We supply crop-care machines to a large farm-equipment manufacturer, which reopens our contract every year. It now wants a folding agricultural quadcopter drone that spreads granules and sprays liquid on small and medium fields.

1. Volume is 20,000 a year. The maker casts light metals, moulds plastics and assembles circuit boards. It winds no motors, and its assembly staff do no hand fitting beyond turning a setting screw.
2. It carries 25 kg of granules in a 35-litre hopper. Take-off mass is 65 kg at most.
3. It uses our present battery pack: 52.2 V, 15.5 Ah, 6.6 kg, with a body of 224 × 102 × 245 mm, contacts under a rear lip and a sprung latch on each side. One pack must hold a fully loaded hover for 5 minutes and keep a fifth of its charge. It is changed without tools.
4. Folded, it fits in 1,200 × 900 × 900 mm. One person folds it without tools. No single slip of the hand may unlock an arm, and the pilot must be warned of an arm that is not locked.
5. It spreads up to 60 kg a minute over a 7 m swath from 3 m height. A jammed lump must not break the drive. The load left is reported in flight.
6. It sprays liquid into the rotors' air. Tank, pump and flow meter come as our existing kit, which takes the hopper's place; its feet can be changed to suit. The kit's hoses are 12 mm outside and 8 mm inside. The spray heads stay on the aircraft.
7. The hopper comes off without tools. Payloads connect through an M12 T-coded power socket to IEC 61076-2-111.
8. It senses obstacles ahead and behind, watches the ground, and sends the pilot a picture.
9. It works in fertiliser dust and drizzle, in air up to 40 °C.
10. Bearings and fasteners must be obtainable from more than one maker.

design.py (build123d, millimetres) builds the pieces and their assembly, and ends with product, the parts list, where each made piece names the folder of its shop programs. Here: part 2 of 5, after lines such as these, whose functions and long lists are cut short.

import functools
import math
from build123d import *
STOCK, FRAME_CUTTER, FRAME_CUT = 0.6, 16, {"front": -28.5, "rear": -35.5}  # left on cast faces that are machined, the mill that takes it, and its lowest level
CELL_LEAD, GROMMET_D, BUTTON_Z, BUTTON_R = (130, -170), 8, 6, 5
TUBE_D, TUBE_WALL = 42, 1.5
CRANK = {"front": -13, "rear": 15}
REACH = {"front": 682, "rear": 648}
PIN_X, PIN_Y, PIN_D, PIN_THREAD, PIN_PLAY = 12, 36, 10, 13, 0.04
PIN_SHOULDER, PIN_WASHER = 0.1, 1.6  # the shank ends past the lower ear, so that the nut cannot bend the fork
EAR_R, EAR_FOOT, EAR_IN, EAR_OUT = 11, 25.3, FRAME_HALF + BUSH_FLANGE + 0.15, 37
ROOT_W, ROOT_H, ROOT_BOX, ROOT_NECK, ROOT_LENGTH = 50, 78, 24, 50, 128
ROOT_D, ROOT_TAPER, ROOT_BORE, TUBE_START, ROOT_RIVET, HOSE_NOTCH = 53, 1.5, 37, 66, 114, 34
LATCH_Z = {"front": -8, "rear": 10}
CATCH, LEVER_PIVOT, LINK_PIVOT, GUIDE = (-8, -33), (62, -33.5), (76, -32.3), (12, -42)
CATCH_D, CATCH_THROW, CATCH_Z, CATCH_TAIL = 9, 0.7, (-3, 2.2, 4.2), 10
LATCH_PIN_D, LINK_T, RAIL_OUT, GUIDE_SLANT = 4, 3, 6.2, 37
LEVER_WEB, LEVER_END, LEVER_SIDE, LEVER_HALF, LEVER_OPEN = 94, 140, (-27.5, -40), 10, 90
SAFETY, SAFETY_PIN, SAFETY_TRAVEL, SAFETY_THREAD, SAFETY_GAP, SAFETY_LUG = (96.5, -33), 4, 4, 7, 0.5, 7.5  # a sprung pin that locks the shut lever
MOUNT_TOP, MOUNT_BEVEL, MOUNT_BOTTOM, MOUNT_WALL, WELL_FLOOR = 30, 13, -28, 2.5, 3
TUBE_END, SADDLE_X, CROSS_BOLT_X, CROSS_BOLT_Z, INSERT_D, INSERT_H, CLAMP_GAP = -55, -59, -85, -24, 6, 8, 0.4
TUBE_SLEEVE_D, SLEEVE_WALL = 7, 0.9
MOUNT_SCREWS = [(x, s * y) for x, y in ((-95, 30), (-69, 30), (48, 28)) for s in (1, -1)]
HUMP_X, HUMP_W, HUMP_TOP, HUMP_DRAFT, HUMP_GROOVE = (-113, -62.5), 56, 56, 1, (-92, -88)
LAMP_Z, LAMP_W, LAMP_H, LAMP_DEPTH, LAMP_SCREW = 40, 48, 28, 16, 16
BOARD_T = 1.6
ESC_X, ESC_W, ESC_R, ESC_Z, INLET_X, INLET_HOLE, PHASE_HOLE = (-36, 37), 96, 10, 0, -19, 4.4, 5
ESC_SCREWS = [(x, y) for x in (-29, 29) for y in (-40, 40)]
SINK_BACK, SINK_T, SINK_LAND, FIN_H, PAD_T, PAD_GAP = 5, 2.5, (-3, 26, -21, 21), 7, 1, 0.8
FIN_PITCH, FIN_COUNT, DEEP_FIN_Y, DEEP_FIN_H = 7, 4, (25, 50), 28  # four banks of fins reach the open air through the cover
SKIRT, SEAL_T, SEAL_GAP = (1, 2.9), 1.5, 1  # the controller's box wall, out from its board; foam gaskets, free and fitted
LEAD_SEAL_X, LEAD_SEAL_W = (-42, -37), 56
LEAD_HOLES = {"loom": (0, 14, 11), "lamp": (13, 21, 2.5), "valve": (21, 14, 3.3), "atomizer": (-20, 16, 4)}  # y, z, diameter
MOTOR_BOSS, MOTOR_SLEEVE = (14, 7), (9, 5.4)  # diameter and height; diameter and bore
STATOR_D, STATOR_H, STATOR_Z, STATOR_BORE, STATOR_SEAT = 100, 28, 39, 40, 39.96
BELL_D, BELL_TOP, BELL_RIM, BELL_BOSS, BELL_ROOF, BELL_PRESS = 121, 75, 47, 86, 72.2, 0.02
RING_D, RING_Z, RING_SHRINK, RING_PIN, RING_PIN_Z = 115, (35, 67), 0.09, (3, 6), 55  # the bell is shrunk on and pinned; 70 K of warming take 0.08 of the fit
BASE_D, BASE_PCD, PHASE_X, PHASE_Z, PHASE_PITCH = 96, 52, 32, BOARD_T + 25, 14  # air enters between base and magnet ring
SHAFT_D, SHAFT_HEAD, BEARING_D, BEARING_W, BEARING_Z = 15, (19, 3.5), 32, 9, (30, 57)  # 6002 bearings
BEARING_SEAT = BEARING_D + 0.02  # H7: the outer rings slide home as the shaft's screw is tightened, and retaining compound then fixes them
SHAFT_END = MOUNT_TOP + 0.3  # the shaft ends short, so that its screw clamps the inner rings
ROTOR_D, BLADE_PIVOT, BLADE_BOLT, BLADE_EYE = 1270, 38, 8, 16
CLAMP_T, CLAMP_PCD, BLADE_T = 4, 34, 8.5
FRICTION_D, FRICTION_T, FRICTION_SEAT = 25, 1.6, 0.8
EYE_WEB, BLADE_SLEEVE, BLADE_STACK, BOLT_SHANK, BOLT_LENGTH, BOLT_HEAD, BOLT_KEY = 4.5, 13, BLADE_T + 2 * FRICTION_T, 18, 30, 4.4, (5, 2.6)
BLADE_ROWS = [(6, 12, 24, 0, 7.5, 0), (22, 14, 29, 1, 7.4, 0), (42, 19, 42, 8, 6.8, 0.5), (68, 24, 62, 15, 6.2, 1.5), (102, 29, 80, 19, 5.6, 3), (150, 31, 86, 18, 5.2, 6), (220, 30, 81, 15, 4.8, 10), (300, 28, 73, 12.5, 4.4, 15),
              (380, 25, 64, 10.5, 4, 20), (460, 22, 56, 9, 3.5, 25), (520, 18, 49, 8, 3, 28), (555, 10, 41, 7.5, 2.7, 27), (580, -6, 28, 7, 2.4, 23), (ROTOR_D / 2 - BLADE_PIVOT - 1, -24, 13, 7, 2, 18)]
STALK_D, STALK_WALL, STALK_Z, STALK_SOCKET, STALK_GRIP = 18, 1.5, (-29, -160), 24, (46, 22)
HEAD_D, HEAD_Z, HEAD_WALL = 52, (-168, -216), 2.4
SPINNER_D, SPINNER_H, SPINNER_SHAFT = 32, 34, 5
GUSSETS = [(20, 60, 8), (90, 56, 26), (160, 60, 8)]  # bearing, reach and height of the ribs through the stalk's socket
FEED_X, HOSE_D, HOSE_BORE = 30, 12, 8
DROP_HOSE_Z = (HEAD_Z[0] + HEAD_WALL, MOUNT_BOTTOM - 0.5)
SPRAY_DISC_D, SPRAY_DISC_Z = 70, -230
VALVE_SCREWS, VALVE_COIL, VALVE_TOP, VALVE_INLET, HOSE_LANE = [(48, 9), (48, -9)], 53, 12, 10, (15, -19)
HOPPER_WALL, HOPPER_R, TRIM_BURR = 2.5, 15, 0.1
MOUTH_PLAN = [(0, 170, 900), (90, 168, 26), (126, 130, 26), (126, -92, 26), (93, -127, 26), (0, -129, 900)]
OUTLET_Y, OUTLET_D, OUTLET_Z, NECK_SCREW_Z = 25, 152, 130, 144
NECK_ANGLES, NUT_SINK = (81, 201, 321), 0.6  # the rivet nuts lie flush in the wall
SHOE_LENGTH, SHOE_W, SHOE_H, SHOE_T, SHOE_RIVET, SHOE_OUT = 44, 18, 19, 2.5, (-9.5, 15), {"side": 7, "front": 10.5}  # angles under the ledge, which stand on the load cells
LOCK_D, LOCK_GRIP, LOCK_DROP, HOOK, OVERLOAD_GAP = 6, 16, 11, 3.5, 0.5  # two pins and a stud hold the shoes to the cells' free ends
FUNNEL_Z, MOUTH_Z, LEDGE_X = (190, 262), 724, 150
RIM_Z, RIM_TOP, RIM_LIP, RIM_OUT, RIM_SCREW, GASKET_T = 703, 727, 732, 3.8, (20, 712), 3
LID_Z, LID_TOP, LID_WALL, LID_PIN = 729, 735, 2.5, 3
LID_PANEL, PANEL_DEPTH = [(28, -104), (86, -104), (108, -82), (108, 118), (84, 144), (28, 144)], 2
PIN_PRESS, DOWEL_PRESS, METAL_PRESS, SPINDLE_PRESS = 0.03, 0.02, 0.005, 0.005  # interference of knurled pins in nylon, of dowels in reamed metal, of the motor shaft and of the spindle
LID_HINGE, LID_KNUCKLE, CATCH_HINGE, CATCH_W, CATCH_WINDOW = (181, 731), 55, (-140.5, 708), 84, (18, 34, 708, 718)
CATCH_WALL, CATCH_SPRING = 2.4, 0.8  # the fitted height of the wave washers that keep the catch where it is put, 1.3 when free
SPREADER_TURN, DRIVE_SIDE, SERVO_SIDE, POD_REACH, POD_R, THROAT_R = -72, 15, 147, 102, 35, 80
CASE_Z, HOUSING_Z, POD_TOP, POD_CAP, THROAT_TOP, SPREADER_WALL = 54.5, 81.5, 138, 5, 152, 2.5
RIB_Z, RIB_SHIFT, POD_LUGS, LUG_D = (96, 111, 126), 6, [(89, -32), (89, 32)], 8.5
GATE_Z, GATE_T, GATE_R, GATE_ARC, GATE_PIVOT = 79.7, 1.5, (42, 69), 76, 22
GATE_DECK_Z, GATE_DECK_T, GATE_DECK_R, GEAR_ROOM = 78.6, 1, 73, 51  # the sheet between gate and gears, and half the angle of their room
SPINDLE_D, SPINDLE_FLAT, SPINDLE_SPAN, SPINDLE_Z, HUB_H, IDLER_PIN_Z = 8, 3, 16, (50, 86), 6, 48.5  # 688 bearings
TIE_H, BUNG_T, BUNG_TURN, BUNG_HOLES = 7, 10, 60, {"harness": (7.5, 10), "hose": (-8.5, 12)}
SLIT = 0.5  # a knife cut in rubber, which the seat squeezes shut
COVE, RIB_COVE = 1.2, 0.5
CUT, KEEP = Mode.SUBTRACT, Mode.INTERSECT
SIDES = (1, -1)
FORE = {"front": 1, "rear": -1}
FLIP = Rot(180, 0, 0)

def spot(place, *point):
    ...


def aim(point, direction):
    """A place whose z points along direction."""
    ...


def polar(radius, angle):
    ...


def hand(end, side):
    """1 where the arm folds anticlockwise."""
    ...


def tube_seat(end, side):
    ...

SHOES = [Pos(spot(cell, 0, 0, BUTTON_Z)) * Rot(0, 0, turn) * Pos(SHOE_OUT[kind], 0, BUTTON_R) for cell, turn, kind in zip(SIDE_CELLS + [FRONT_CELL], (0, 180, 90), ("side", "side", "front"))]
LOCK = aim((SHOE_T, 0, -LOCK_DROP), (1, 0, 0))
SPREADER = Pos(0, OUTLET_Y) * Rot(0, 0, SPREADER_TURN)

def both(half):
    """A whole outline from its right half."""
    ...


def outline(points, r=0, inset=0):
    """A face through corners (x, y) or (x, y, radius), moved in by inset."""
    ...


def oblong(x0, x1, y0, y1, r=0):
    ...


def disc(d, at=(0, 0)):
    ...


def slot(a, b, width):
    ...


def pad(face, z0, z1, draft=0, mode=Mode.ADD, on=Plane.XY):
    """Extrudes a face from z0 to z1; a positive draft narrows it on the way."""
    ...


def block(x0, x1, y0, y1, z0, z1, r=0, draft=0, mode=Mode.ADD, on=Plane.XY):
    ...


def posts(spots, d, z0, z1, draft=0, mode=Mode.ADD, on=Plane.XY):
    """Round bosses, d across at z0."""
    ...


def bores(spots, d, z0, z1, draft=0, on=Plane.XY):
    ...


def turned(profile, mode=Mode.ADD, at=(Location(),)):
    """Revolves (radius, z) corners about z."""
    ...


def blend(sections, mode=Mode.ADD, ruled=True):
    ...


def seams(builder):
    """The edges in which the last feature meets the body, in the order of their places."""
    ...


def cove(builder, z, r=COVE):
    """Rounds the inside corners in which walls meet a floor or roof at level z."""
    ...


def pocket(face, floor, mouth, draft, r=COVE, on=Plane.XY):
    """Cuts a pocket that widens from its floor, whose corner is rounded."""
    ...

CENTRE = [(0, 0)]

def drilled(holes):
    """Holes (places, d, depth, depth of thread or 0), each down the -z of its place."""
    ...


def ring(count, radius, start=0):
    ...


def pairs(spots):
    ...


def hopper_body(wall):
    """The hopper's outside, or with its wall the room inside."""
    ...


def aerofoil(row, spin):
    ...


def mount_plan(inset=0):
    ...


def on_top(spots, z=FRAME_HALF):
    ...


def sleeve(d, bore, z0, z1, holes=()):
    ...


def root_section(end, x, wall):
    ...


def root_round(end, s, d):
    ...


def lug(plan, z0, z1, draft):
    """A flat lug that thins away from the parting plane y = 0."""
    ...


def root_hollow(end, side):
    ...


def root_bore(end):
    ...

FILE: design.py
@functools.cache
def root_casting(end, side):
    h, z, rise = hand(end, side), LATCH_Z[end], (ROOT_BOX - 2) * math.tan(math.radians(CRANK[end]))
    along = Rot(0, -CRANK[end], 0) * Plane.YZ.location
    plan = lambda points: outline([(p[0], h * p[1], *p[2:]) for p in points])
    tip = [tuple(spot(Rot(0, -CRANK[end], 0), ROOT_RIVET - 8, 0, s * (TUBE_D / 2 + 2)))[::2] for s in SIDES]
    with BuildPart() as root:
        blend([root_section(end, 0, 0), root_section(end, ROOT_BOX, 0), root_round(end, ROOT_NECK, ROOT_D)])
        posts(CENTRE, ROOT_D - 1, ROOT_NECK - 1, ROOT_LENGTH, ROOT_TAPER, on=along)
        for s in SIDES:
            pad(outline([(ROOT_BOX - 2, rise + 1.5 - ROOT_H / 2), (ROOT_BOX - 2, rise + ROOT_H / 2 - 1.5), *tip]), 0, s * 2.5, 3, on=Plane.XZ)  # keel
            add(lug(plan([(PIN_X - EAR_R - 0.7, 0), (PIN_X - EAR_R, PIN_Y + EAR_R, EAR_R - 0.5), (PIN_X + EAR_R, PIN_Y + EAR_R, EAR_R - 0.5), (PIN_X + EAR_R + 0.7, 0)]),
                    *sorted((s * (EAR_IN - 1.2), s * (EAR_OUT + 1.2))), 1))
            rail = [(GUIDE[0] - 6.5, -19), (GUIDE[0] - 6, GUIDE[1] - 6, 5), (GUIDE[0] + 5, GUIDE[1] - 6, 5), (32, LEVER_PIVOT[1] - 6, 8), (LEVER_PIVOT[0] + 6, LEVER_PIVOT[1] - 6, 5.5), (LEVER_PIVOT[0] + 6.5, -19)]
            add(lug(plan(rail), *sorted((z + s * (LINK_T / 2 + 0.1), z + s * RAIL_OUT)), 1))
        block(LEVER_WEB, LEVER_WEB + 5, z - LEVER_HALF, z + LEVER_HALF, -h * LEVER_SIDE[0], h * 2, draft=-1.5, on=Plane.XZ)  # the shut lever lies on this
        (x, y), near = SAFETY, LEVER_HALF + SAFETY_GAP
        eye = [(x - SAFETY_LUG - 0.7, -19), (x - SAFETY_LUG, y - SAFETY_LUG, SAFETY_LUG - 0.5), (x + SAFETY_LUG, y - SAFETY_LUG, SAFETY_LUG - 0.5), (x + SAFETY_LUG + 0.7, -19)]
        add(lug(plan(eye), *sorted(z - FORE[end] * out for out in (near - 0.2, near + SAFETY_THREAD + 0.15)), 1))
        add(root_hollow(end, side), mode=CUT)
        add(root_bore(end), mode=CUT)
    return root.part


def root_rivets(end, side):
    skin = ROOT_D / 2 - 0.5 - (ROOT_RIVET - 4.2 - ROOT_NECK + 1) * math.tan(math.radians(ROOT_TAPER))
    return [tube_seat(end, side) * aim((ROOT_RIVET, 0, s * skin), (0, 0, s)) for s in SIDES]


def plunger_seat(end, side):
    """Under the front latches and over the rear ones, where the folded arms leave room."""
    return aim((SAFETY[0], hand(end, side) * SAFETY[1], LATCH_Z[end] - FORE[end] * (LEVER_HALF + SAFETY_GAP + SAFETY_THREAD)), (0, 0, -FORE[end]))


def root_holes(end, side):
    h = hand(end, side)
    return [(root_rivets(end, side), 4.1, 6, 0), ([Pos(LEVER_PIVOT[0], h * LEVER_PIVOT[1], LATCH_Z[end] + RAIL_OUT)], LATCH_PIN_D + 0.1, 2 * RAIL_OUT + 0.5, 0),
            ([plunger_seat(end, side)], 8, SAFETY_THREAD + 5, SAFETY_THREAD + 3)]


def root_reamed(end, side):
    h = hand(end, side)
    return [([Pos(PIN_X, h * PIN_Y, EAR_OUT)], PIN_D, 2 * EAR_OUT + 2, 0), ([Pos(GUIDE[0], h * GUIDE[1], LATCH_Z[end] + RAIL_OUT)], LATCH_PIN_D - DOWEL_PRESS, 2 * RAIL_OUT + 2, 0)]


def arm_root(end, side):
    h = hand(end, side)
    with BuildPart() as root:
        add(root_casting(end, side))
        for z0, z1 in [(s * a, s * b) for s in SIDES for a, b in ((EAR_IN - 2, EAR_IN), (EAR_OUT, EAR_OUT + 2))]:
            block(0, ROOT_BOX, h * EAR_FOOT, h * (PIN_Y + 2 * EAR_R), z0, z1, mode=CUT)
        bores(CENTRE, TUBE_D + 0.2, TUBE_START, ROOT_LENGTH + 1, on=Rot(0, -CRANK[end], 0) * Plane.YZ.location)
        drilled(root_holes(end, side) + root_reamed(end, side))
    return root.part


def make_front_right_root():
    return arm_root("front", 1)


def make_front_left_root():
    return arm_root("front", -1)


def make_rear_left_root():
    return arm_root("rear", -1)


def make_rear_right_root():
    return arm_root("rear", 1)


def arm_tube(end):
    with BuildPart() as tube:
        posts(CENTRE, TUBE_D, TUBE_START, REACH[end] + TUBE_END, on=Plane.YZ)
        bores(CENTRE, TUBE_D - 2 * TUBE_WALL, 0, REACH[end], on=Plane.YZ)
        bores([(ROOT_RIVET, 0)], 4.1, -TUBE_D, TUBE_D)
        bores([(REACH[end] + CROSS_BOLT_X, 0)], TUBE_SLEEVE_D + 0.1, -TUBE_D, TUBE_D)
    return tube.part


def make_front_arm_tube():
    return arm_tube("front")


def make_rear_arm_tube():
    return arm_tube("rear")


def make_tube_bung():
    """Slit, so that it clips onto loom and hose and is drawn into the tube with them."""
    with BuildPart() as bung:
        posts(CENTRE, TUBE_D - 2 * TUBE_WALL + 0.6, -BUNG_T / 2, BUNG_T / 2)
        for height, d in BUNG_HOLES.values():
            bores([(0, height)], d, -BUNG_T, BUNG_T)
            block(-SLIT / 2, SLIT / 2, height, math.copysign(TUBE_D, height), -BUNG_T, BUNG_T, mode=CUT)
    return bung.part


def hinge_pin_profile(shank=PIN_D - PIN_PLAY, thread=8):
    shoulder, end = -EAR_OUT - PIN_SHOULDER, -EAR_OUT - PIN_THREAD
    return [(0, EAR_OUT + 3.5), (7, EAR_OUT + 3.5), (8, EAR_OUT + 2.5), (8, EAR_OUT), (shank / 2, EAR_OUT), (shank / 2, shoulder), (thread / 2, shoulder), (thread / 2, end + thread / 2 - 3), (3, end), (0, end)]


def make_hinge_pin():
    with BuildPart() as pin:
        turned(hinge_pin_profile())
    return pin.part


LEVER_HOLES = [([Pos(*p, LEVER_HALF) for p in (LEVER_PIVOT, LINK_PIVOT)], LATCH_PIN_D - DOWEL_PRESS, 2 * LEVER_HALF + 2, 0)]
LEVER_LOCK = [([Pos(*SAFETY, LEVER_HALF)], SAFETY_PIN + 0.3, 2 * LEVER_HALF + 1, 0)]


def lever_casting():
    inner, outer = LEVER_SIDE
    start = LEVER_PIVOT[0] - 6
    with BuildPart() as lever:
        pad(oblong(start - 2, LEVER_END, -LEVER_HALF, LEVER_HALF), -outer, -inner, 1.5, on=Plane.XZ)
        pad(outline([(start, outer), (start + 0.5, inner, 5.5), (LEVER_WEB + 10, inner, 4), (LEVER_END + 1, outer + 3), (LEVER_END + 1, outer)]), -LEVER_HALF, LEVER_HALF, mode=KEEP)
        for end, floor in ((LEVER_END + 2, 2.5), (LEVER_WEB, 0)):
            half = RAIL_OUT + floor * math.tan(math.radians(2))
            block(start - 4, end, -half, half, -outer - floor, -inner - 1, draft=-2, mode=CUT, on=Plane.XZ)
    return lever.part


def make_latch_lever():
    with BuildPart() as lever:
        add(lever_casting())
        drilled(LEVER_LOCK + LEVER_HOLES)
    return lever.part


def make_latch_catch():
    """An eccentric: turned by its tail and clamped by its screw, it sets the latch's pull to about 700 N."""
    foot, neck, top = CATCH_Z
    with BuildPart() as catch:
        posts([(0, CATCH_THROW)], CATCH_D, neck, foot, 0.5)
        pad(outline(both([(CATCH_D / 2 + 2.2, CATCH_THROW + CATCH_D / 2 + 0.2, 4.5), (2, -CATCH_TAIL - 2, 2)])), neck, top, -0.5)
        bores(CENTRE, 5.2, foot, top, -0.5)
    return catch.part


def guide_end():
    """Where the guide pin stands in the link's slot when the lever is open."""
    crank = (Vector(LINK_PIVOT) - Vector(LEVER_PIVOT)).rotate(Axis.Z, -LEVER_OPEN)
    span, shut, along = (Vector(LEVER_PIVOT) + crank - Vector(GUIDE)).length, Vector(LINK_PIVOT) - Vector(GUIDE), Vector(polar(1, GUIDE_SLANT))
    return tuple(Vector(GUIDE) + along * (shut.dot(along) - math.sqrt(span ** 2 - shut.cross(along).length ** 2)))[:2]


def make_latch_link():
    hook, (px, _), (qx, qy) = CATCH[0] - CATCH_D / 2, LEVER_PIVOT, LINK_PIVOT
    inner = qy + 6
    edge = [(hook - 6, -29.5, 2.5), (hook, -29.5, 1.5), (hook, -38, 3), (2, -38, 4), (20, inner, 5), (px - 12, inner - 0.6, 4), (px - 5, -37, 3), (px + 4, -37, 3), (qx - 6.5, inner, 3), (qx + 6, inner, 5),
            (qx + 6, -38, 5), (qx - 6, -45, 8), (GUIDE[0], GUIDE[1] - 6.5, 20), (hook - 6, -45, 5)]
    with BuildPart() as link:
        pad(outline(edge), -LINK_T / 2, LINK_T / 2)
        pad(slot(GUIDE, guide_end(), LATCH_PIN_D + 0.2), -LINK_T, LINK_T, mode=CUT)
        bores([LINK_PIVOT], LATCH_PIN_D + 0.15, -LINK_T, LINK_T)
    return link.part


# Motor mount

@functools.cache
def mount_body(wall):
    """The upper half's outside, or with a wall the room inside."""
    knee = MOUNT_BEVEL - 0.27 * wall
    with BuildPart() as body:
        pad(mount_plan(wall), 0, knee, 1.5)
        pad(mount_plan(wall + knee * math.tan(math.radians(1.5))), knee, MOUNT_TOP - wall, 30)
        if wall:
            fillet(body.edges().group_by(Axis.Z)[-1], COVE)
        block(HUMP_X[0] + wall, HUMP_X[1] - wall, wall - HUMP_W / 2, HUMP_W / 2 - wall, 0, HUMP_TOP - wall, 5 - wall, HUMP_DRAFT)
        if wall:
            fillet(body.edges().group_by(Axis.Z)[-1], COVE)
    return body.part


@functools.cache
def mount_cover_body(wall):
    with BuildPart() as body:
        pad(mount_plan(wall), 0, MOUNT_BOTTOM + wall, 8)
        fillet(body.edges().group_by(Axis.Z)[0], 3.5 - wall)
    return body.part


LAMP = Pos(HUMP_X[0], 0) * Rot(0, HUMP_DRAFT, 0) * Plane((0, 0, LAMP_Z), (0, -1, 0), (-1, 0, 0)).location
LAMP_SCREWS = pairs([(LAMP_SCREW, 0)])
MOUNT_HOLES = [([LAMP * Pos(*p) for p in LAMP_SCREWS], 2.3, 7, 0), ([LAMP], 10, 4, 0)]
MOTOR_SCREWS = ring(4, BASE_PCD / 2, 45)
ESC_PLAN = [(x, s * ESC_W / 2) for s in SIDES for x in ESC_X[::s]]
PHASE_PADS, INLET_PADS = [(PHASE_X, k * PHASE_PITCH) for k in (-1, 0, 1)], [(INLET_X, k * PHASE_PITCH / 2) for k in (-1, 1)]
CROSS_BOLT = [(CROSS_BOLT_X, 0)]
PHASE_SLOT = slot((PHASE_X, -PHASE_PITCH), (PHASE_X, PHASE_PITCH), 10)


def hump_foot():
    """The radius between hump and roof, which runs out at the bevel."""
    with BuildPart() as foot:
        add(mount_body(0))
        pad(mount_plan(-2 * COVE), MOUNT_TOP - 1, MOUNT_TOP)
        cove(foot, MOUNT_TOP)
        block(HUMP_X[0] + 14, 0, -HUMP_W, HUMP_W, MOUNT_TOP, MOUNT_TOP + 2 * COVE, draft=30, mode=KEEP)
    return foot.part


def saddle(depth, body):
    """The ribs that the tube's end lies in, trimmed to their shell."""
    with BuildPart() as rib:
        for x, y in MOUNT_SCREWS[:4:2]:
            block(x - 0.7, x + 0.7, 3 - y, y - 3, 0, HUMP_TOP if depth > 0 else depth, 0.5, -0.5)
        block(SADDLE_X - 0.8, SADDLE_X + 0.8, -70, 70, 0, depth, draft=-0.7)
        add(body, mode=KEEP)
    return rib.part


def mount_bosses(d, depth, body):
    with BuildPart() as bosses:
        posts(MOUNT_SCREWS, d, 0, depth, -0.7)
        add(body, mode=KEEP)
    return bosses.part


def controller_box():
    """A wall hangs from the roof onto the heat sink; with the ribs it carries the motor's pull."""
    roof, rim, (x0, x1) = MOUNT_TOP - 1, ESC_Z - SINK_BACK + SINK_T + SEAL_GAP, LEAD_SEAL_X
    with BuildPart() as box:
        pad(outline(ESC_PLAN, ESC_R, -SKIRT[1]), rim, roof, -0.5)
        block(x0, x1 - 1, -LEAD_SEAL_W / 2 - 2, LEAD_SEAL_W / 2 + 2, rim, roof, draft=-0.5)
        pad(outline(ESC_PLAN, ESC_R, -SKIRT[0]), rim, roof, 0.5, CUT)
        block(x0 - 2, x1 + 2, -LEAD_SEAL_W / 2, LEAD_SEAL_W / 2, rim, roof, draft=0.5, mode=CUT)
        pad(outline(ESC_PLAN, ESC_R, -SKIRT[1] - 5), MOUNT_TOP - MOUNT_WALL, roof)
        cove(box, MOUNT_TOP - MOUNT_WALL)
        pad(mount_plan(10.5), rim, roof, mode=KEEP)
    return box.part


def motor_seat():
    """The middle of the roof, with the bosses and ribs under the motor."""
    roof = MOUNT_TOP - 1
    with BuildPart() as seat:
        for x, y in MOTOR_SCREWS:
            for end in ((x / 2, y / 2), (x, math.copysign(ESC_W / 2 + SKIRT[0], y)), (math.copysign(ESC_SCREWS[-1][0], x), math.copysign(ESC_SCREWS[-1][1], y))):
                pad(slot((x, y), end, 2), roof, MOUNT_TOP - MOTOR_BOSS[1] + 0.3, 0.7)
        posts(MOTOR_SCREWS, MOTOR_BOSS[0], MOUNT_TOP - MOTOR_BOSS[1], roof, -1)
        posts(CENTRE, BEARING_D - 4, MOUNT_TOP - 8, roof, -1)  # a cup under the shaft's end
        pad(outline(ESC_PLAN, ESC_R, -SKIRT[1]), MOUNT_TOP - MOUNT_WALL, roof)
        cove(seat, MOUNT_TOP - MOUNT_WALL, RIB_COVE)
    return seat.part

@functools.cache
def mount_moulding():
    roof = MOUNT_TOP - MOUNT_WALL
    with BuildPart() as mount:
        add(mount_body(0))
        add(hump_foot())
        add(mount_body(MOUNT_WALL), mode=CUT)
        add(saddle(MOUNT_TOP - 1, mount_body(MOUNT_WALL / 2)))
        fillet(seams(mount), RIB_COVE)
        add(mount_bosses(7.5, MOUNT_TOP - 1, mount_body(MOUNT_WALL / 2)))
        for spots, depth in ((MOUNT_SCREWS[:2], roof - 5), (MOUNT_SCREWS[2:], roof - 0.5)):  # the first pair stands under the bevel
            bores(spots, 2.85, 0, depth, 0.5)
        add(controller_box())
        add(motor_seat())
        for s in SIDES:
            block(SADDLE_X, LEAD_SEAL_X[0] + 1, s * (LEAD_SEAL_W / 2 + 0.1), s * (LEAD_SEAL_W / 2 + 1.9), roof + 1, roof - 8, draft=0.7)
            block(HUMP_X[0] + 2, HUMP_X[0] + 7, s * LAMP_SCREW - 3, s * LAMP_SCREW + 3, LAMP_Z - 3, HUMP_TOP - 1, draft=-0.7)
        posts(ESC_SCREWS, 6.2, ESC_Z + BOARD_T, roof + 1, -0.7)
        bores(ESC_SCREWS, 2.3, ESC_Z + BOARD_T, 23, 0.5)
        bores(CENTRE, TUBE_D, HUMP_X[0] - 1, TUBE_END, on=Plane.YZ)
        block(SADDLE_X - 2, SADDLE_X + 2, -6, 6, 15, roof, draft=1, mode=CUT)  # way for the lamp's wires
        block(HUMP_X[0] + 8, HUMP_X[1] - 4, -6, 6, 15, HUMP_TOP - 10, draft=1, mode=CUT)
        posts(CROSS_BOLT, 10.5, TUBE_D / 2, HUMP_TOP - 1, -0.5)
        bores(CROSS_BOLT, INSERT_D, TUBE_D / 2, TUBE_D / 2 + INSERT_H)
        bores(CROSS_BOLT, 5.6, TUBE_D / 2 + INSERT_H, HUMP_TOP - MOUNT_WALL, 0.5)
        pocket(disc(BEARING_D - 8), MOUNT_TOP - 6, MOUNT_TOP, 1)
        bores(MOTOR_SCREWS, MOTOR_SLEEVE[0] - 0.08, MOUNT_TOP, MOUNT_TOP - MOTOR_BOSS[1])
        pad(PHASE_SLOT, MOUNT_TOP, roof, -1, CUT)
        block(*HUMP_GROOVE, -HUMP_W, HUMP_W, HUMP_TOP - 0.8, HUMP_TOP + 1, draft=-45, mode=CUT)
    return mount.part


def make_motor_mount():
    with BuildPart() as mount:
        add(mount_moulding())
        drilled(MOUNT_HOLES)
    return mount.part


STALK_RIVETS = [aim((-STALK_SOCKET / 2 - 0.25, 0, z), (-1, 0, 0)) for z in (STALK_Z[0] - STALK_GRIP[0] + 9, STALK_Z[1] + STALK_GRIP[1] - 9)]


def stalk_gusset(bearing, reach, height):
    with BuildPart() as gusset:
        pad(slot(polar(-reach, bearing), polar(reach, bearing), 2.6), MOUNT_BOTTOM, MOUNT_BOTTOM - height, 1)
        turned([(0, MOUNT_BOTTOM), (reach + 3, MOUNT_BOTTOM), (0, MOUNT_BOTTOM - 1.8 * height)], KEEP)
    return gusset.part


@functools.cache
def mount_cover(stalk):
    floor = MOUNT_BOTTOM + MOUNT_WALL
    with BuildPart() as cover:
        add(mount_cover_body(0))
        add(mount_cover_body(MOUNT_WALL), mode=CUT)
        add(saddle(MOUNT_BOTTOM + 1, mount_cover_body(MOUNT_WALL / 2)))
        fillet(seams(cover), RIB_COVE)
        add(mount_bosses(12, MOUNT_BOTTOM + 1, mount_cover_body(MOUNT_WALL / 2)))
        posts(CROSS_BOLT, 13, floor - 1, 2 - TUBE_D / 2, 1)
        bores(CENTRE, TUBE_D, HUMP_X[0] - 1, TUBE_END, on=Plane.YZ)
        split(bisect_by=Plane.XY.offset(-CLAMP_GAP), keep=Keep.BOTTOM)  # the screws squeeze the tube
        bores(CROSS_BOLT, 9, CROSS_BOLT_Z, MOUNT_BOTTOM, -1)
        bores(CROSS_BOLT, TUBE_SLEEVE_D + 0.2, CROSS_BOLT_Z, 0, -1)
        bores(MOUNT_SCREWS, 7.4, -WELL_FLOOR, MOUNT_BOTTOM - 1, -0.7)
        bores(MOUNT_SCREWS, 3.9, 0, -WELL_FLOOR)
        for x, y in pairs([(1, 1), (1, -1)]):
            block(x * FIN_PITCH / 2, x * FIN_PITCH * (FIN_COUNT + 0.5), y * (DEEP_FIN_Y[0] - 2), y * (DEEP_FIN_Y[1] + 3), floor, MOUNT_BOTTOM, 2, -2, CUT)  # windows for the fins
        if stalk:
            add([stalk_gusset(*rib) for rib in GUSSETS])
            posts(CENTRE, STALK_SOCKET, STALK_Z[0] - STALK_GRIP[0], floor - 1, -1)
            cove(cover, MOUNT_BOTTOM)
            bores(CENTRE, STALK_D + 0.2, STALK_Z[0], STALK_Z[0] - STALK_GRIP[0], -0.5)
            bores(CENTRE, 12, STALK_Z[0], floor, -1)
            bores([(FEED_X, 0)], HOSE_BORE + 1, floor, MOUNT_BOTTOM)
            bores(VALVE_SCREWS, 3.4, floor, MOUNT_BOTTOM)
    return cover.part


def make_front_mount_cover():
    return mount_cover(False)


def make_rear_mount_cover():
    with BuildPart() as cover:
        add(mount_cover(True))
        drilled([(STALK_RIVETS[:1], 4.1, 6, 0)])
    return cover.part


def make_tube_sleeve():
    """Pins the mount to the arm; the cross bolt clamps this, and not the tube."""
    return sleeve(TUBE_SLEEVE_D, TUBE_SLEEVE_D - 2 * SLEEVE_WALL, CROSS_BOLT_Z, TUBE_D / 2)


def make_lamp_lens():
    plan = both([(LAMP_W / 2, -LAMP_H / 2), (LAMP_W / 2, LAMP_H / 2)])
    with BuildPart() as lens:
        pad(outline(plan, 6), 0, LAMP_DEPTH, 3)
        fillet(lens.edges().group_by(Axis.Z)[-1], 3)
        pad(outline(plan, 6, 2), 0, LAMP_DEPTH - 2, 3, CUT)
        posts(LAMP_SCREWS, 6.2, BOARD_T, LAMP_DEPTH - 1, -0.7)
        cove(lens, LAMP_DEPTH - 2, 1)
        bores(LAMP_SCREWS, 3.2, LAMP_DEPTH, 0, -0.5)
    return lens.part


def board(plan, screws, *wires, r=3):
    with BuildPart() as part:
        pad(outline(plan, r), 0, BOARD_T)
        for spots, d in ((screws, 3.2), *wires):
            bores(spots, d, 0, BOARD_T)
    return part.part


def make_lamp_board():
    return board(both([(LAMP_W / 2 - 3, 3 - LAMP_H / 2), (LAMP_W / 2 - 3, LAMP_H / 2 - 3)]), LAMP_SCREWS)


def make_controller_board():
    return board(ESC_PLAN, ESC_SCREWS, (PHASE_PADS, PHASE_HOLE), (INLET_PADS, INLET_HOLE), r=ESC_R)


def sink_plan():
    out = SKIRT[1] + 0.6
    return oblong(LEAD_SEAL_X[0] - 0.3, ESC_X[1] + out, -ESC_W / 2 - out, ESC_W / 2 + out, ESC_R + out)


def make_heat_sink():
    """The floor of the controller's box, with 0.035 m2 in the air. Its z = 0 lies against the board."""
    with BuildPart() as sink:
        pad(sink_plan(), -SINK_BACK, SINK_T - SINK_BACK, 3)
        block(*SINK_LAND, 2 - SINK_BACK, -PAD_GAP, 2, 5)
        posts(ESC_SCREWS, 7, 2 - SINK_BACK, 0, 5)
        for k in range(-FIN_COUNT, FIN_COUNT + 1):
            x, outer = k * FIN_PITCH, abs(k) == FIN_COUNT
            if not outer:
                block(x - 1.1, x + 1.1, -DEEP_FIN_Y[0] - 2, DEEP_FIN_Y[0] + 2, -SINK_BACK, -SINK_BACK - FIN_H, draft=2.5)
            for s in SIDES if k else ():
                block(x - 1.6, x + 1.6, s * DEEP_FIN_Y[0], s * (ESC_SCREWS[-1][1] - 5 if outer else DEEP_FIN_Y[1]), -SINK_BACK, -SINK_BACK - DEEP_FIN_H, draft=1.8)
        bores(ESC_SCREWS, 3.2, -SINK_BACK, 0, -4)
    return sink.part


def gasket(outer, inner, holes=(), d=0):
    with BuildPart() as sheet:
        pad(outer, 0, SEAL_T)
        pad(inner, 0, SEAL_T, mode=CUT)
        if holes:
            bores(holes, d, 0, SEAL_T)
    return sheet.part


def make_controller_gasket():
    return gasket(sink_plan(), outline(ESC_PLAN, ESC_R))


def lead_seal(leads):
    """Shuts the controller's box round the leads, which are pressed in through slits. Its x is the mount's y."""
    rim, half = ESC_Z - SINK_BACK + SINK_T + SEAL_GAP, LEAD_SEAL_W / 2 + 0.7
    with BuildPart() as seal:
        pad(outline(both([(half, rim), (half, MOUNT_TOP - MOUNT_WALL + 0.5, COVE + 0.5)])), *LEAD_SEAL_X)
        for y, z, d in (LEAD_HOLES[name] for name in leads):
            bores([(y, z)], d, *LEAD_SEAL_X)
            block(y - SLIT / 2, y + SLIT / 2, rim, z, *LEAD_SEAL_X, mode=CUT)
    return seal.part


def make_front_lead_seal():
    return lead_seal(("loom", "lamp"))


def make_rear_lead_seal():
    return lead_seal(LEAD_HOLES)


def make_motor_sleeve():
    """The motor's screw clamps this against the base, and not the nylon."""
    return sleeve(*MOTOR_SLEEVE, -MOTOR_BOSS[1], 0)


def make_thermal_pad():
    with BuildPart() as sheet:
        block(*SINK_LAND, -PAD_T, 0, 2)
    return sheet.part


# Motor

LIP = BEARING_Z[1] + BEARING_W
BASE_HOLES = [([Pos(*p, MOUNT_TOP) * FLIP for p in MOTOR_SCREWS], 5, 12, 10.5)]
CLAMP_SCREWS = ring(4, CLAMP_PCD / 2, 45)
BELL_HOLES = [(on_top(CLAMP_SCREWS, BELL_BOSS), 5, 17, 15.5)]
RING_PINS = [aim((0, s * (BELL_D / 2 - 0.2), RING_PIN_Z), (0, s, 0)) for s in SIDES]
RING_PIN_HOLES = [(RING_PINS, RING_PIN[0] - DOWEL_PRESS, RING_PIN[1] + 1, 0)]


def base_casting():
    seat, flange = STATOR_BORE / 2, MOUNT_TOP + 3
    with BuildPart() as base:
        turned([(BEARING_D / 2 - 0.3, MOUNT_TOP - STOCK), (BASE_D / 2, MOUNT_TOP - STOCK), (BASE_D / 2 - 0.3, flange), (seat + 2.5, flange), (seat + 2.2, STATOR_Z + STOCK), (seat + 0.9, STATOR_Z + STOCK),
                (seat + 0.4, LIP + 2), (12.8, LIP + 2), (13, LIP - STOCK), (BEARING_D / 2 - 1.3, LIP - STOCK)])
        posts(MOTOR_SCREWS, 10.5, flange - 1, STATOR_Z - 0.5, 3)
        pad(PHASE_SLOT, MOUNT_TOP - STOCK, flange, -5, CUT)
    return base.part


def make_motor_base():
    with BuildPart() as base:
        add(base_casting())
        split(bisect_by=Plane.XY.offset(MOUNT_TOP))
        bores(CENTRE, BEARING_SEAT, MOUNT_TOP, LIP)
        turned([(STATOR_SEAT / 2, STATOR_Z), (BASE_D, STATOR_Z), (BASE_D, LIP + 2), (STATOR_SEAT / 2 - 0.5, LIP + 2), (STATOR_SEAT / 2, LIP + 1.5)], CUT)
        bores(CENTRE, BEARING_SEAT + 1, MOUNT_TOP, MOUNT_TOP + 1, 45)
        drilled(BASE_HOLES)
    return base.part


def bell_casting():
    rim, seat, roof = BELL_D / 2, RING_D / 2, BELL_ROOF
    with BuildPart() as bell:
        turned([(SHAFT_D / 2 - 0.4, LIP - STOCK), (10, LIP - STOCK), (11.5, roof), (seat - 3.5, roof), (seat - 3, RING_Z[1] - STOCK), (seat - 1.1, RING_Z[1] - STOCK), (seat - 0.35, BELL_RIM), (rim, BELL_RIM),
                (rim - 0.5, BELL_TOP - 4), (rim - 4, BELL_TOP), (12.3, BELL_TOP), (11.9, BELL_BOSS), (SHAFT_D / 2 - 1.2, BELL_BOSS)])
        posts(CLAMP_SCREWS, 11, BELL_TOP - 1, BELL_BOSS, 2)
        for x, y in CLAMP_SCREWS:
            pad(slot((0.75 * x, 0.75 * y), (x, y), 8), BELL_TOP - 1, BELL_BOSS, 2)  # ties each post to the hub
        bores(CLAMP_SCREWS, 3.9, BELL_BOSS, roof - 1, 2)
        bores(ring(10, 42), 16, roof, BELL_TOP, -5)
    return bell.part


def make_motor_bell():
    seat = (RING_D - RING_SHRINK) / 2
    with BuildPart() as bell:
        add(bell_casting())
        turned([(0, BELL_RIM), (seat + 0.4, BELL_RIM), (seat, BELL_RIM + 0.4), (seat, RING_Z[1]), (seat / 2, RING_Z[1]), (seat / 2, LIP), (0, LIP)], CUT)
        bores(CENTRE, SHAFT_D - BELL_PRESS, BELL_RIM, BELL_BOSS)
        drilled(BELL_HOLES + RING_PIN_HOLES)
    return bell.part


def make_motor_shaft():
    r, top = (SHAFT_D + METAL_PRESS) / 2, BELL_BOSS + SHAFT_HEAD[1]
    with BuildPart() as shaft:
        turned([(0, SHAFT_END), (r - 0.5, SHAFT_END), (r, SHAFT_END + 0.5), (r, BELL_BOSS), (SHAFT_HEAD[0] / 2, BELL_BOSS), (SHAFT_HEAD[0] / 2, top), (0, top)])
        drilled(SHAFT_HOLES)
    return shaft.part


SHAFT_HOLES = [([Pos(0, 0, SHAFT_END) * FLIP], 6, 16, 13)]
SPACER_Z = (BEARING_Z[0] + BEARING_W, BEARING_Z[1])
SPACERS = {"outer": (BEARING_D - 0.2, 28, *SPACER_Z), "inner": (18.5, SHAFT_D + 0.2, *SPACER_Z), "spindle": (10.5, SPINDLE_D + 0.1, 5 - SPINDLE_SPAN / 2, SPINDLE_SPAN / 2 - 5),
           "blade": (BLADE_SLEEVE, BLADE_BOLT + 0.1, 0, BLADE_STACK)}


def make_outer_spacer():
    return sleeve(*SPACERS["outer"])


def make_inner_spacer():
    return sleeve(*SPACERS["inner"])


def make_stator():
    """36 wound teeth on a spoked hub."""
    with BuildPart() as stator:
        with BuildSketch(Plane.XY.offset(STATOR_Z)):
            Circle(STATOR_D / 2)
            Circle(STATOR_BORE / 2, mode=CUT)
            with PolarLocations(STATOR_D / 2, 36, 5):
                Rectangle(4, 2, mode=CUT)
            with PolarLocations(28, 10):
                Circle(5, mode=CUT)
        extrude(amount=STATOR_H)
        with BuildSketch(Plane.XY.offset(STATOR_Z - 3.5)):
            with PolarLocations(42, 36):
                Rectangle(11, 5.6)
        extrude(amount=STATOR_H + 7)
        pad(PHASE_SLOT, PHASE_Z, STATOR_Z)  # the leads' rubber guard plugs the slot in the mount
    return stator.part


def make_magnet_ring():
    """42 magnets in a steel ring."""
    with BuildPart() as rotor:
        posts(CENTRE, RING_D, *RING_Z)
        bores(CENTRE, RING_D - 7, *RING_Z)
        with BuildSketch(Plane.XY.offset(STATOR_Z)):
            with PolarLocations(STATOR_D / 2 + 2.6, 42):
                Rectangle(4, 6.4)
        extrude(amount=STATOR_H)
        for at in RING_PINS:
            bores(CENTRE, RING_PIN[0] + 0.05, 0, -RING_PIN[1] - 0.1, on=at)
    return rotor.part


# Rotor

BLADE_BOLTS = pairs([(BLADE_PIVOT, 0)])


def clamp_plate(middle, holes):
    tip = BLADE_PIVOT + 14
    quarter = middle + [(tip, 14, 9)]
    with BuildPart() as plate:
        pad(outline(both(quarter + [(x, -y, r) for x, y, r in quarter[::-1]])), 0, CLAMP_T)
        for spots, d in [(BLADE_BOLTS, BLADE_BOLT + 0.2)] + holes:
            bores(spots, d, 0, CLAMP_T)
    return plate.part


def make_lower_clamp():
    return clamp_plate([(0, 25, 20), (BLADE_PIVOT + 2, 14, 8)], [(CENTRE, SHAFT_HEAD[0] + 0.15), (CLAMP_SCREWS, 5.5)])


def make_upper_clamp():
    return clamp_plate([(16, 6.5, 8), (BLADE_PIVOT - 6, 14, 8)], [])


def blade(spin):
    half = BLADE_T / 2 + FRICTION_SEAT
    wing = Solid.make_loft([aerofoil(row, spin).outer_wire() for row in BLADE_ROWS])
    with BuildPart() as flutes:  # the root is cored from below
        for y0, y1 in ((8, 12), (2.5, 4), (-3, -4)):
            pad(slot((16, spin * y0), (70, spin * y1), 3), -8, 6, 2)
        add(Pos(0, 0, -3.9) * wing, mode=KEEP)
    with BuildPart() as part:
        add(wing)
        turned([(0, -half), (BLADE_EYE - 0.1, -half), (BLADE_EYE, 0), (BLADE_EYE - 0.1, half), (0, half)], at=[Rot(0, 0, 180)])
        for s in SIDES:
            bores(CENTRE, FRICTION_D + 0.2, s * BLADE_T / 2, s * half)  # centres a friction washer until the clamps shut it in
            turned([(10.4, s * half), (10.6, s * EYE_WEB / 2, 0.6), (12, s * EYE_WEB / 2, 0.6), (12.2, s * half)], CUT)  # cores the eye along the pull, so that no hole notches its hoop
        bores(CENTRE, BLADE_SLEEVE + 0.15, -BLADE_T / 2, BLADE_T / 2, -0.5)
        add(flutes.part, mode=CUT)
    return part.part


def make_blade_sleeve():
    """The bolt clamps both plates on this, metal to metal; its length sets the washers' grip on the blade."""
    return sleeve(*SPACERS["blade"])


def blade_bolt_profile(thread=BLADE_BOLT):
    r = BLADE_BOLT / 2
    return [(0, BOLT_HEAD), (4, BOLT_HEAD), (6.2, 2.6), (7, 0.8), (7, 0), (r, 0), (r, -BOLT_SHANK), (thread / 2, -BOLT_SHANK - 0.4), (thread / 2, thread / 2 - 3 - BOLT_LENGTH), (3, -BOLT_LENGTH), (0, -BOLT_LENGTH)]


def make_blade_bolt():
    """Its plain shank runs through the sleeve into both plates."""
    with BuildPart() as bolt:
        turned(blade_bolt_profile())
        pad(hexagon(BOLT_KEY[0]), BOLT_HEAD - BOLT_KEY[1], BOLT_HEAD, mode=CUT)
    return bolt.part


def make_ccw_blade():
    return blade(1)


def make_cw_blade():
    return blade(-1)


# Atomizer

STALK_HOLES = [(STALK_RIVETS, 4.1, 6, 0)]
CAP_SCREWS = [(0, s * (HEAD_D / 2 + 0.8)) for s in SIDES]
SPINNER_SCREWS = [(0, s * 9.5) for s in SIDES]


def make_stalk():
    return sleeve(STALK_D, STALK_D - 2 * STALK_WALL, *STALK_Z, STALK_HOLES)


def make_drop_hose():
    return sleeve(HOSE_D, HOSE_BORE, *DROP_HOSE_Z)


def atomizer_plan(d, width=14):
    with BuildSketch() as plan:
        Circle(d / 2)
        SlotCenterPoint((FEED_X / 2, 0), (FEED_X, 0), width)
        fillet(plan.vertices().filter_by_position(Axis.X, 0, d / 2), COVE)
    return plan.face()


def atomizer_cap_moulding():
    top = HEAD_Z[0] + HEAD_WALL
    with BuildPart() as cap:
        pad(atomizer_plan(HEAD_D), HEAD_Z[0], top, 5)
        posts(CAP_SCREWS, 6.2, HEAD_Z[0], top, 2)
        posts(CENTRE, 34, top, STALK_Z[1] + 3, 33)
        posts(CENTRE, STALK_SOCKET, STALK_Z[1] + STALK_GRIP[1], top, -1)
        bores(CENTRE, STALK_D + 0.2, STALK_Z[1], STALK_Z[1] + STALK_GRIP[1], -0.5)
        bores(CENTRE, 31, HEAD_Z[0], STALK_Z[1] - HEAD_WALL, 33)
        bores(CENTRE, 12, HEAD_Z[0], STALK_Z[1])
        for z in (top, STALK_Z[1] - HEAD_WALL):
            cove(cap, z)
        posts([(FEED_X, 0)], HOSE_BORE + 0.6, top, top + 13, 1)
        bores([(FEED_X, 0)], 5.4, HEAD_Z[0], top + 13, 0.5)
        bores(CAP_SCREWS, 3.2, HEAD_Z[0], top)
    return cap.part


def make_atomizer_cap():
    with BuildPart() as cap:
        add(atomizer_cap_moulding())
        drilled([(STALK_RIVETS[1:], 4.1, 6, 0)])
    return cap.part


def make_atomizer_housing():
    top, bottom = HEAD_Z
    floor = bottom + HEAD_WALL
    with BuildPart() as housing:
        pad(atomizer_plan(HEAD_D), top, bottom, 1)
        bores(CENTRE, HEAD_D - 2 * HEAD_WALL, top, floor, 1)
        cove(housing, floor)
        posts(CAP_SCREWS, 6.2, top, top - 14, 1)
        bores(CAP_SCREWS, 2.3, top, top - 12, 0.5)
        bores([(FEED_X, 0)], 7.5, top, bottom, 1)  # liquid channel
        posts(CENTRE, 10, bottom, bottom - 4, 1)  # keeps the liquid off the shaft
        bores(CENTRE, SPINNER_SHAFT + 0.8, bottom - 4, floor, -0.5)
        bores(SPINNER_SCREWS, 3.4, bottom, floor)
    return housing.part


def make_feed_ring():
    top = HEAD_Z[1]
    with BuildPart() as feed:
        pad(atomizer_plan(HEAD_D - 2, 12), top, top - 7, 2)
        pad(atomizer_plan(HEAD_D - 6, 8), top, top - 5, 2, CUT)
        cove(feed, top - 5, 1)
        bores(CENTRE, 20, top - 5, top - 7)
    return feed.part


def flatted(d, flat, sides=(1,)):
    """A shaft's section with a flat on each of these sides."""
    with BuildSketch() as section:
        Circle(d / 2)
        for s in sides:
            split(bisect_by=Plane((s * flat, 0, 0), z_dir=(-s, 0, 0)))
    return section.face()


def make_spray_disc():
    top = SPRAY_DISC_Z + 2
    with BuildPart() as wheel:
        posts(CENTRE, SPRAY_DISC_D, SPRAY_DISC_Z, top, 2)
        posts(CENTRE, 10, top, top + 7, 1)
        with BuildSketch(Plane.XY.offset(top)):
            with PolarLocations(19, 12):
                Rectangle(12, 1.4)
            with PolarLocations(SPRAY_DISC_D / 2 - 4, 30):
                Rectangle(5, 1.4)
        extrude(amount=3)
        pad(flatted(SPINNER_SHAFT + 0.05, 2.03), top + 1, top + 7, -0.6, CUT)
        bores(CENTRE, 3.4, SPRAY_DISC_Z, top + 1)
    return wheel.part


def make_atomizer_motor():
    floor = HEAD_Z[1] + HEAD_WALL
    with BuildPart() as motor:
        posts(CENTRE, SPINNER_D, floor, floor + SPINNER_H)
        chamfer(motor.edges().filter_by(GeomType.CIRCLE), 1)
        bores(CENTRE, SPINNER_SHAFT + 0.05, floor, floor + 20)
        bores(SPINNER_SCREWS, 3, floor, floor + 7)
    return motor.part


def make_atomizer_shaft():
    tip = SPRAY_DISC_Z + 3
    with BuildPart() as shaft:
        posts(CENTRE, SPINNER_SHAFT, tip + 6.5, HEAD_Z[1] + HEAD_WALL + 20)
        pad(flatted(SPINNER_SHAFT, 2), tip, tip + 6.5)
        bores(CENTRE, 3, tip, tip + 6)
    return shaft.part


def make_solenoid_valve():
    floor, (lane, level) = MOUNT_BOTTOM + MOUNT_WALL, HOSE_LANE
    with BuildPart() as valve:
        block(FEED_X - 7, VALVE_COIL + 6, -14, lane + 6, floor, floor + 12.4, 3)
        posts([(VALVE_COIL, 0)], 22, floor + 12, VALVE_TOP)
        posts([(FEED_X, 0)], HOSE_BORE + 0.4, floor, floor - 16)
        posts([HOSE_LANE], HOSE_BORE + 0.4, FEED_X - 7, VALVE_INLET, on=Plane.YZ)
        bores([(FEED_X, 0)], 5, floor - 16, level)
        bores([HOSE_LANE], 5, VALVE_INLET, FEED_X, on=Plane.YZ)
        block(FEED_X - 3, FEED_X + 3, -3, lane + 3, level - 3, level + 3, mode=CUT)
        bores(VALVE_SCREWS, 3, floor, floor + 7)
    return valve.part


def make_hose_coupling():
    with BuildPart() as coupling:
        turned([(3, 0), (8, 0), (8, 6), (12, 7), (12, 19), (9, 21), (6, 21), (6, 29), (3, 29)])
    return coupling.part


# Hopper and lid

def mouth(inset):
    return outline(both(MOUTH_PLAN), inset=inset)


def radial(radius, angle, z):
    return aim((*polar(radius, angle), z), (*polar(1, angle), 0))


RIM_SCREWS = [aim((s * (MOUTH_PLAN[2][0] + RIM_OUT - 0.1), *RIM_SCREW), (s, 0, 0)) for s in SIDES]
NECK_SCREWS = [radial(THROAT_R - 0.7, a, NECK_SCREW_Z) for a in NECK_ANGLES]
HOPPER_NUTS = [aim((s * MOUTH_PLAN[2][0], *RIM_SCREW), (s, 0, 0)) for s in SIDES] + [SPREADER * radial(OUTLET_D / 2, a, NECK_SCREW_Z) for a in NECK_ANGLES]
SHOE_RIVETS = [Pos(SHOE_RIVET[0], s * SHOE_RIVET[1]) * FLIP for s in SIDES]
SHOE_HOLES = [(SHOE_RIVETS, 4.1, SHOE_T + 1, 0), ([LOCK], LOCK_D + 1.2, SHOE_T + 1, 0)]
HOPPER_HOLES = [(HOPPER_NUTS, 6, 4, 0), (HOPPER_NUTS, 7, NUT_SINK, 0), ([shoe * at * Pos(0, 0, -SHOE_T) for shoe in SHOES for at in SHOE_RIVETS], 4.1, 4, 0)]


def make_hopper():
    with BuildPart() as hopper:
        add(hopper_body(0))
        add(hopper_body(HOPPER_WALL), mode=CUT)
        drilled(HOPPER_HOLES)
    return hopper.part


def shoe_section():
    return outline([(SHOE_T - SHOE_W, 0), (0, 0), (0, SHOE_T - SHOE_H), (SHOE_T, SHOE_T - SHOE_H), (SHOE_T, SHOE_T), (SHOE_T - SHOE_W, SHOE_T)])


def make_hopper_shoe():
    """Spreads a load cell's push over the ledge; its flange locates the hopper and holds it down."""
    with BuildPart() as shoe:
        pad(shoe_section(), -SHOE_LENGTH / 2, SHOE_LENGTH / 2, on=Plane.XZ)
        drilled(SHOE_HOLES)
    return shoe.part


def across(x, hinge):
    return [aim((s * x, *hinge), (s, 0, 0)) for s in SIDES]


RIM_HOLES = [(RIM_SCREWS, 4.5, 5, 0)]
RIM_SEATS = [(across(LID_KNUCKLE + 8, LID_HINGE), LID_PIN - PIN_PRESS, 17, 0), (across(CATCH_W / 2 - 3, CATCH_HINGE), LID_PIN - PIN_PRESS, 6, 0)]
LID_HOLES = [(across(LID_KNUCKLE + 3, LID_HINGE), LID_PIN + 0.2, 7, 0)]
CATCH_HOLES = [(across(CATCH_W / 2, CATCH_HINGE), LID_PIN + 0.1, 4, 0)]


def rim_moulding():
    (hy, hz), (cy, cz), front = LID_HINGE, CATCH_HINGE, MOUTH_PLAN[0][1]
    shelf = (MOUTH_Z, MOUTH_Z - 3.5)
    with BuildPart() as rim:
        for z in (RIM_Z, RIM_LIP):
            pad(mouth(-RIM_OUT), MOUTH_Z, z, 1)
        block(-LID_KNUCKLE - 4, LID_KNUCKLE + 4, front, hy, *shelf, draft=1)
        for z in shelf:
            cove(rim, z)
        for s in SIDES:
            for x in (LID_KNUCKLE - 5.3, LID_KNUCKLE + 5.3):
                block(s * x - 2, s * x + 2, front, hy + 5, MOUTH_Z, MOUTH_Z - 10, draft=1)
                block(s * x - 2, s * x + 2, hy - 5, hy + 5, MOUTH_Z, hz + 4, draft=1)
            block(s * (CATCH_W / 2 - 7.5), s * (CATCH_W / 2 - 3), cy - 3.95, cy + 11, MOUTH_Z, cz - 4, draft=1)
        pad(outline([(cy - 5, cz + 0.4), (cy - 5, cz - 5), (cy - 0.5, cz - 5)]), -CATCH_W, CATCH_W, mode=CUT, on=Plane.YZ)  # the open catch lies here
        pocket(mouth(-0.3), MOUTH_Z, RIM_Z, 1, RIB_COVE)
        pocket(mouth(-COVE), RIM_TOP, RIM_LIP, 1)
        pad(mouth(9), MOUTH_Z, RIM_TOP, -1, CUT)
    return rim.part


def make_lid_rim():
    with BuildPart() as rim:
        add(rim_moulding())
        drilled(RIM_HOLES + RIM_SEATS)
    return rim.part


def make_lid_gasket():
    with BuildPart() as gasket:
        pad(mouth(0), 0, GASKET_T)
        pad(mouth(8), 0, GASKET_T, mode=CUT)
    return gasket.part


def lid_moulding():
    (hy, hz), under = LID_HINGE, LID_TOP - LID_WALL
    with BuildPart() as lid:
        for z in (LID_TOP, LID_Z):
            pad(mouth(0), under, z, 2)
        pad(mouth(LID_WALL), under, LID_Z, -2, CUT)
        for s in SIDES:
            panel = [(s * x, y) for x, y in LID_PANEL]
            pad(outline(panel, 8, -1.5), under, under - PANEL_DEPTH, 30)
            pad(outline(panel, 8), LID_TOP, LID_TOP - PANEL_DEPTH, 30, CUT)
        block(12 - CATCH_W / 2, CATCH_W / 2 - 12, CATCH_HINGE[0] - 2, MOUTH_PLAN[-1][1] + 2, under, LID_TOP, draft=2)
        ramp = [(CATCH_HINGE[0] + y, LID_TOP + z) for y, z in ((-3, -2), (3, 1), (-3, 1))]  # the catch draws the lid down on this
        pad(outline(ramp), -CATCH_W, CATCH_W, mode=CUT, on=Plane.YZ)
        block(8 - LID_KNUCKLE, LID_KNUCKLE - 8, MOUTH_PLAN[0][1] - 3, hy + 4.4, under, LID_TOP, draft=1)
        for s in SIDES:
            x = s * LID_KNUCKLE
            block(x - 3, x + 3, MOUTH_PLAN[0][1] - 3, hy + 4.4, under, LID_TOP, draft=1)
            pad(outline([(hy - 4.2, under), (hy - 4, hz - 4, 3), (hy + 4, hz - 4, 3), (hy + 4.2, under)]), x - 2.9, x + 2.9, on=Plane.YZ)
    return lid.part


def make_lid():
    with BuildPart() as lid:
        add(lid_moulding())
        drilled(LID_HOLES)
    return lid.part


def catch_moulding():
    (y, z), half = CATCH_HINGE, CATCH_W / 2
    with BuildPart() as catch:
        block(-half, half, z - 10, LID_TOP + 2.8, -y - 4, 6.5 - y, 3, 0.5, on=Plane.XZ)
        pocket(oblong(CATCH_WALL - half, half - CATCH_WALL, z - 12, LID_TOP + 0.03, 1), 4 - y, -y - 5, 0.5, RIB_COVE, Plane.XZ)
        for x in (-5, 0, 5):
            block(x - 1, x + 1, z - 4, LID_TOP - 4, 6.5 - y, 7.2 - y, draft=10, on=Plane.XZ)
        for s in SIDES:
            block(*(s * x for x in CATCH_WINDOW[:2]), *CATCH_WINDOW[2:], 4 - y, 7 - y, 2, -3, CUT, Plane.XZ)
    return catch.part


def make_lid_catch():
    with BuildPart() as catch:
        add(catch_moulding())
        drilled(CATCH_HOLES)
    return catch.part


# Spreader

DRIVE, SERVO_POD = Rot(0, 0, DRIVE_SIDE), Rot(0, 0, SERVO_SIDE)
HOUSING_FLOOR = HOUSING_Z + SPREADER_WALL
SERVO = SERVO_POD * Pos(POD_REACH, 0, HOUSING_FLOOR + 10.4) * Rot(0, 180, 0)
SERVO_EARS = [(x, y) for x in (-34.85, 14.65) for y in (-5, 5)]
PINION_HUB, PINION_TOP = 12, 15.8
POD_LENGTH = {DRIVE_SIDE: POD_REACH, SERVO_SIDE: POD_REACH + 12}
IDLER = polar(POD_REACH / 2, DRIVE_SIDE)


def plan_of(place, spots):
    return [tuple(spot(place, *p))[:2] for p in spots]


LUGS = plan_of(DRIVE, POD_LUGS) + plan_of(SERVO_POD, POD_LUGS)
DRIVE_SCREWS = [(POD_REACH + x, y) for x, y in ring(3, 17)]


def spreader_plan(inset, r=0):
    with BuildSketch() as plan:
        Circle(THROAT_R - inset)
        for side, length in POD_LENGTH.items():
            SlotCenterPoint(polar(length / 2, side), polar(length, side), 2 * (POD_R - inset))
        if r:
            fillet(plan.edges().filter_by(GeomType.LINE).vertices().sort_by_distance((0, 0, 0))[:4], r)
    return plan.face()


def sector(r0, r1, middle, arc):
    a, b = middle - arc / 2, middle + arc / 2
    return Face(Wire([Edge.make_three_point_arc(*(polar(r0, t) for t in (b, middle, a))), Edge.make_line(polar(r0, a), polar(r1, a)),
                      Edge.make_three_point_arc(*(polar(r1, t) for t in (a, middle, b))), Edge.make_line(polar(r1, b), polar(r0, b))]))


def outlets(grow=0):
    return [sector(GATE_R[0] - grow, GATE_R[1] + grow, DRIVE_SIDE + s * 90, GATE_ARC + 2.2 * grow) for s in SIDES]


def pod_plan(length, inset, throat):
    with BuildSketch() as plan:
        SlotCenterPoint((length / 2, 0), (length, 0), 2 * (POD_R - inset))
        Circle(throat, mode=CUT)
    return plan.face()

def pod_room(length):
    with BuildSketch() as plan:
        add(pod_plan(length, 3.5, THROAT_R + 0.1))
        add([disc(LUG_D, at) for at in POD_LUGS], mode=CUT)
        fillet(plan.vertices().filter_by(lambda at: at.X < length - 1 and abs(at.Y) > 1), 1.5)
    return plan.face()


def bearing_seats(middle):
    """Two 688 seats back to back, with room for glue."""
    for s in SIDES:
        bores(CENTRE, 16.1, middle + s * (SPINDLE_SPAN / 2 - 5), middle + s * SPINDLE_SPAN / 2)
    bores(CENTRE, 13, middle - SPINDLE_SPAN / 2, middle + SPINDLE_SPAN / 2, -0.5)


POD_GROMMETS = [Rot(0, 0, side) * aim((POD_REACH, s * (POD_R - 0.75), POD_TOP - 9), (0, s, 0)) for side, s in zip(POD_LENGTH, SIDES)]
HOUSING_HOLES = [(NECK_SCREWS, 4.5, 4, 0), (POD_GROMMETS, GROMMET_D, 4, 0)]


def housing_moulding():
    floor, low = HOUSING_FLOOR, SPINDLE_Z[1] - SPINDLE_SPAN / 2
    with BuildPart() as housing:
        pad(spreader_plan(0, 2), HOUSING_Z, POD_TOP, 0.7)
        posts(CENTRE, 2 * THROAT_R, HOUSING_Z, THROAT_TOP, 0.7)
        pad(spreader_plan(-SPREADER_WALL, COVE), HOUSING_Z, floor, 1)
        for z in RIB_Z:
            posts([(0, -RIB_SHIFT)], 2 * (THROAT_R + 3 - RIB_SHIFT), z, z + 2.2)
        bores(CENTRE, OUTLET_D + 0.2, floor, THROAT_TOP, -0.7)
        posts(LUGS, LUG_D, HOUSING_Z, POD_TOP, 0.7)
        for side, length in POD_LENGTH.items():
            pad(pod_room(length), floor, POD_TOP, -0.7, CUT, Rot(0, 0, side))
        posts([polar(POD_REACH, DRIVE_SIDE)], 21, HOUSING_Z, GATE_DECK_Z + GATE_DECK_T, 1)  # holds the deck down, and keeps dust from the motor's shaft
        for z in (HOUSING_Z, POD_TOP):
            bores(LUGS, 2.85, z, (HOUSING_Z + POD_TOP) / 2, 0.5)
        for z in (low, low + SPINDLE_SPAN):
            posts(CENTRE, GATE_PIVOT, HOUSING_Z, z, 0.5)
        bearing_seats(SPINDLE_Z[1])
        cove(housing, floor)
        posts(plan_of(SERVO, SERVO_EARS), 7.5, floor - 1, SERVO.position.Z - 2.5, 1)
        bores(plan_of(SERVO, SERVO_EARS), 2.7, floor - 0.5, SERVO.position.Z, -0.5)
        for window in outlets():
            pad(window, HOUSING_Z, floor, -2, CUT)
        for spots, d in ((plan_of(DRIVE, DRIVE_SCREWS), 3.4), (plan_of(SERVO, [(-3.5, 0)]), 22)):
            bores(spots, d, HOUSING_Z, floor, -1)
        bores([polar(POD_REACH, DRIVE_SIDE)], 16.1, GATE_DECK_Z, floor, -1)
    return housing.part


def make_spreader_housing():
    with BuildPart() as housing:
        add(housing_moulding())
        drilled(HOUSING_HOLES)
    return housing.part


IDLER_SEAT = [(on_top([IDLER], SPINDLE_Z[0] + SPINDLE_SPAN / 2), 5 - PIN_PRESS, SPINDLE_Z[0] + SPINDLE_SPAN / 2 - IDLER_PIN_Z + 0.5, 0)]
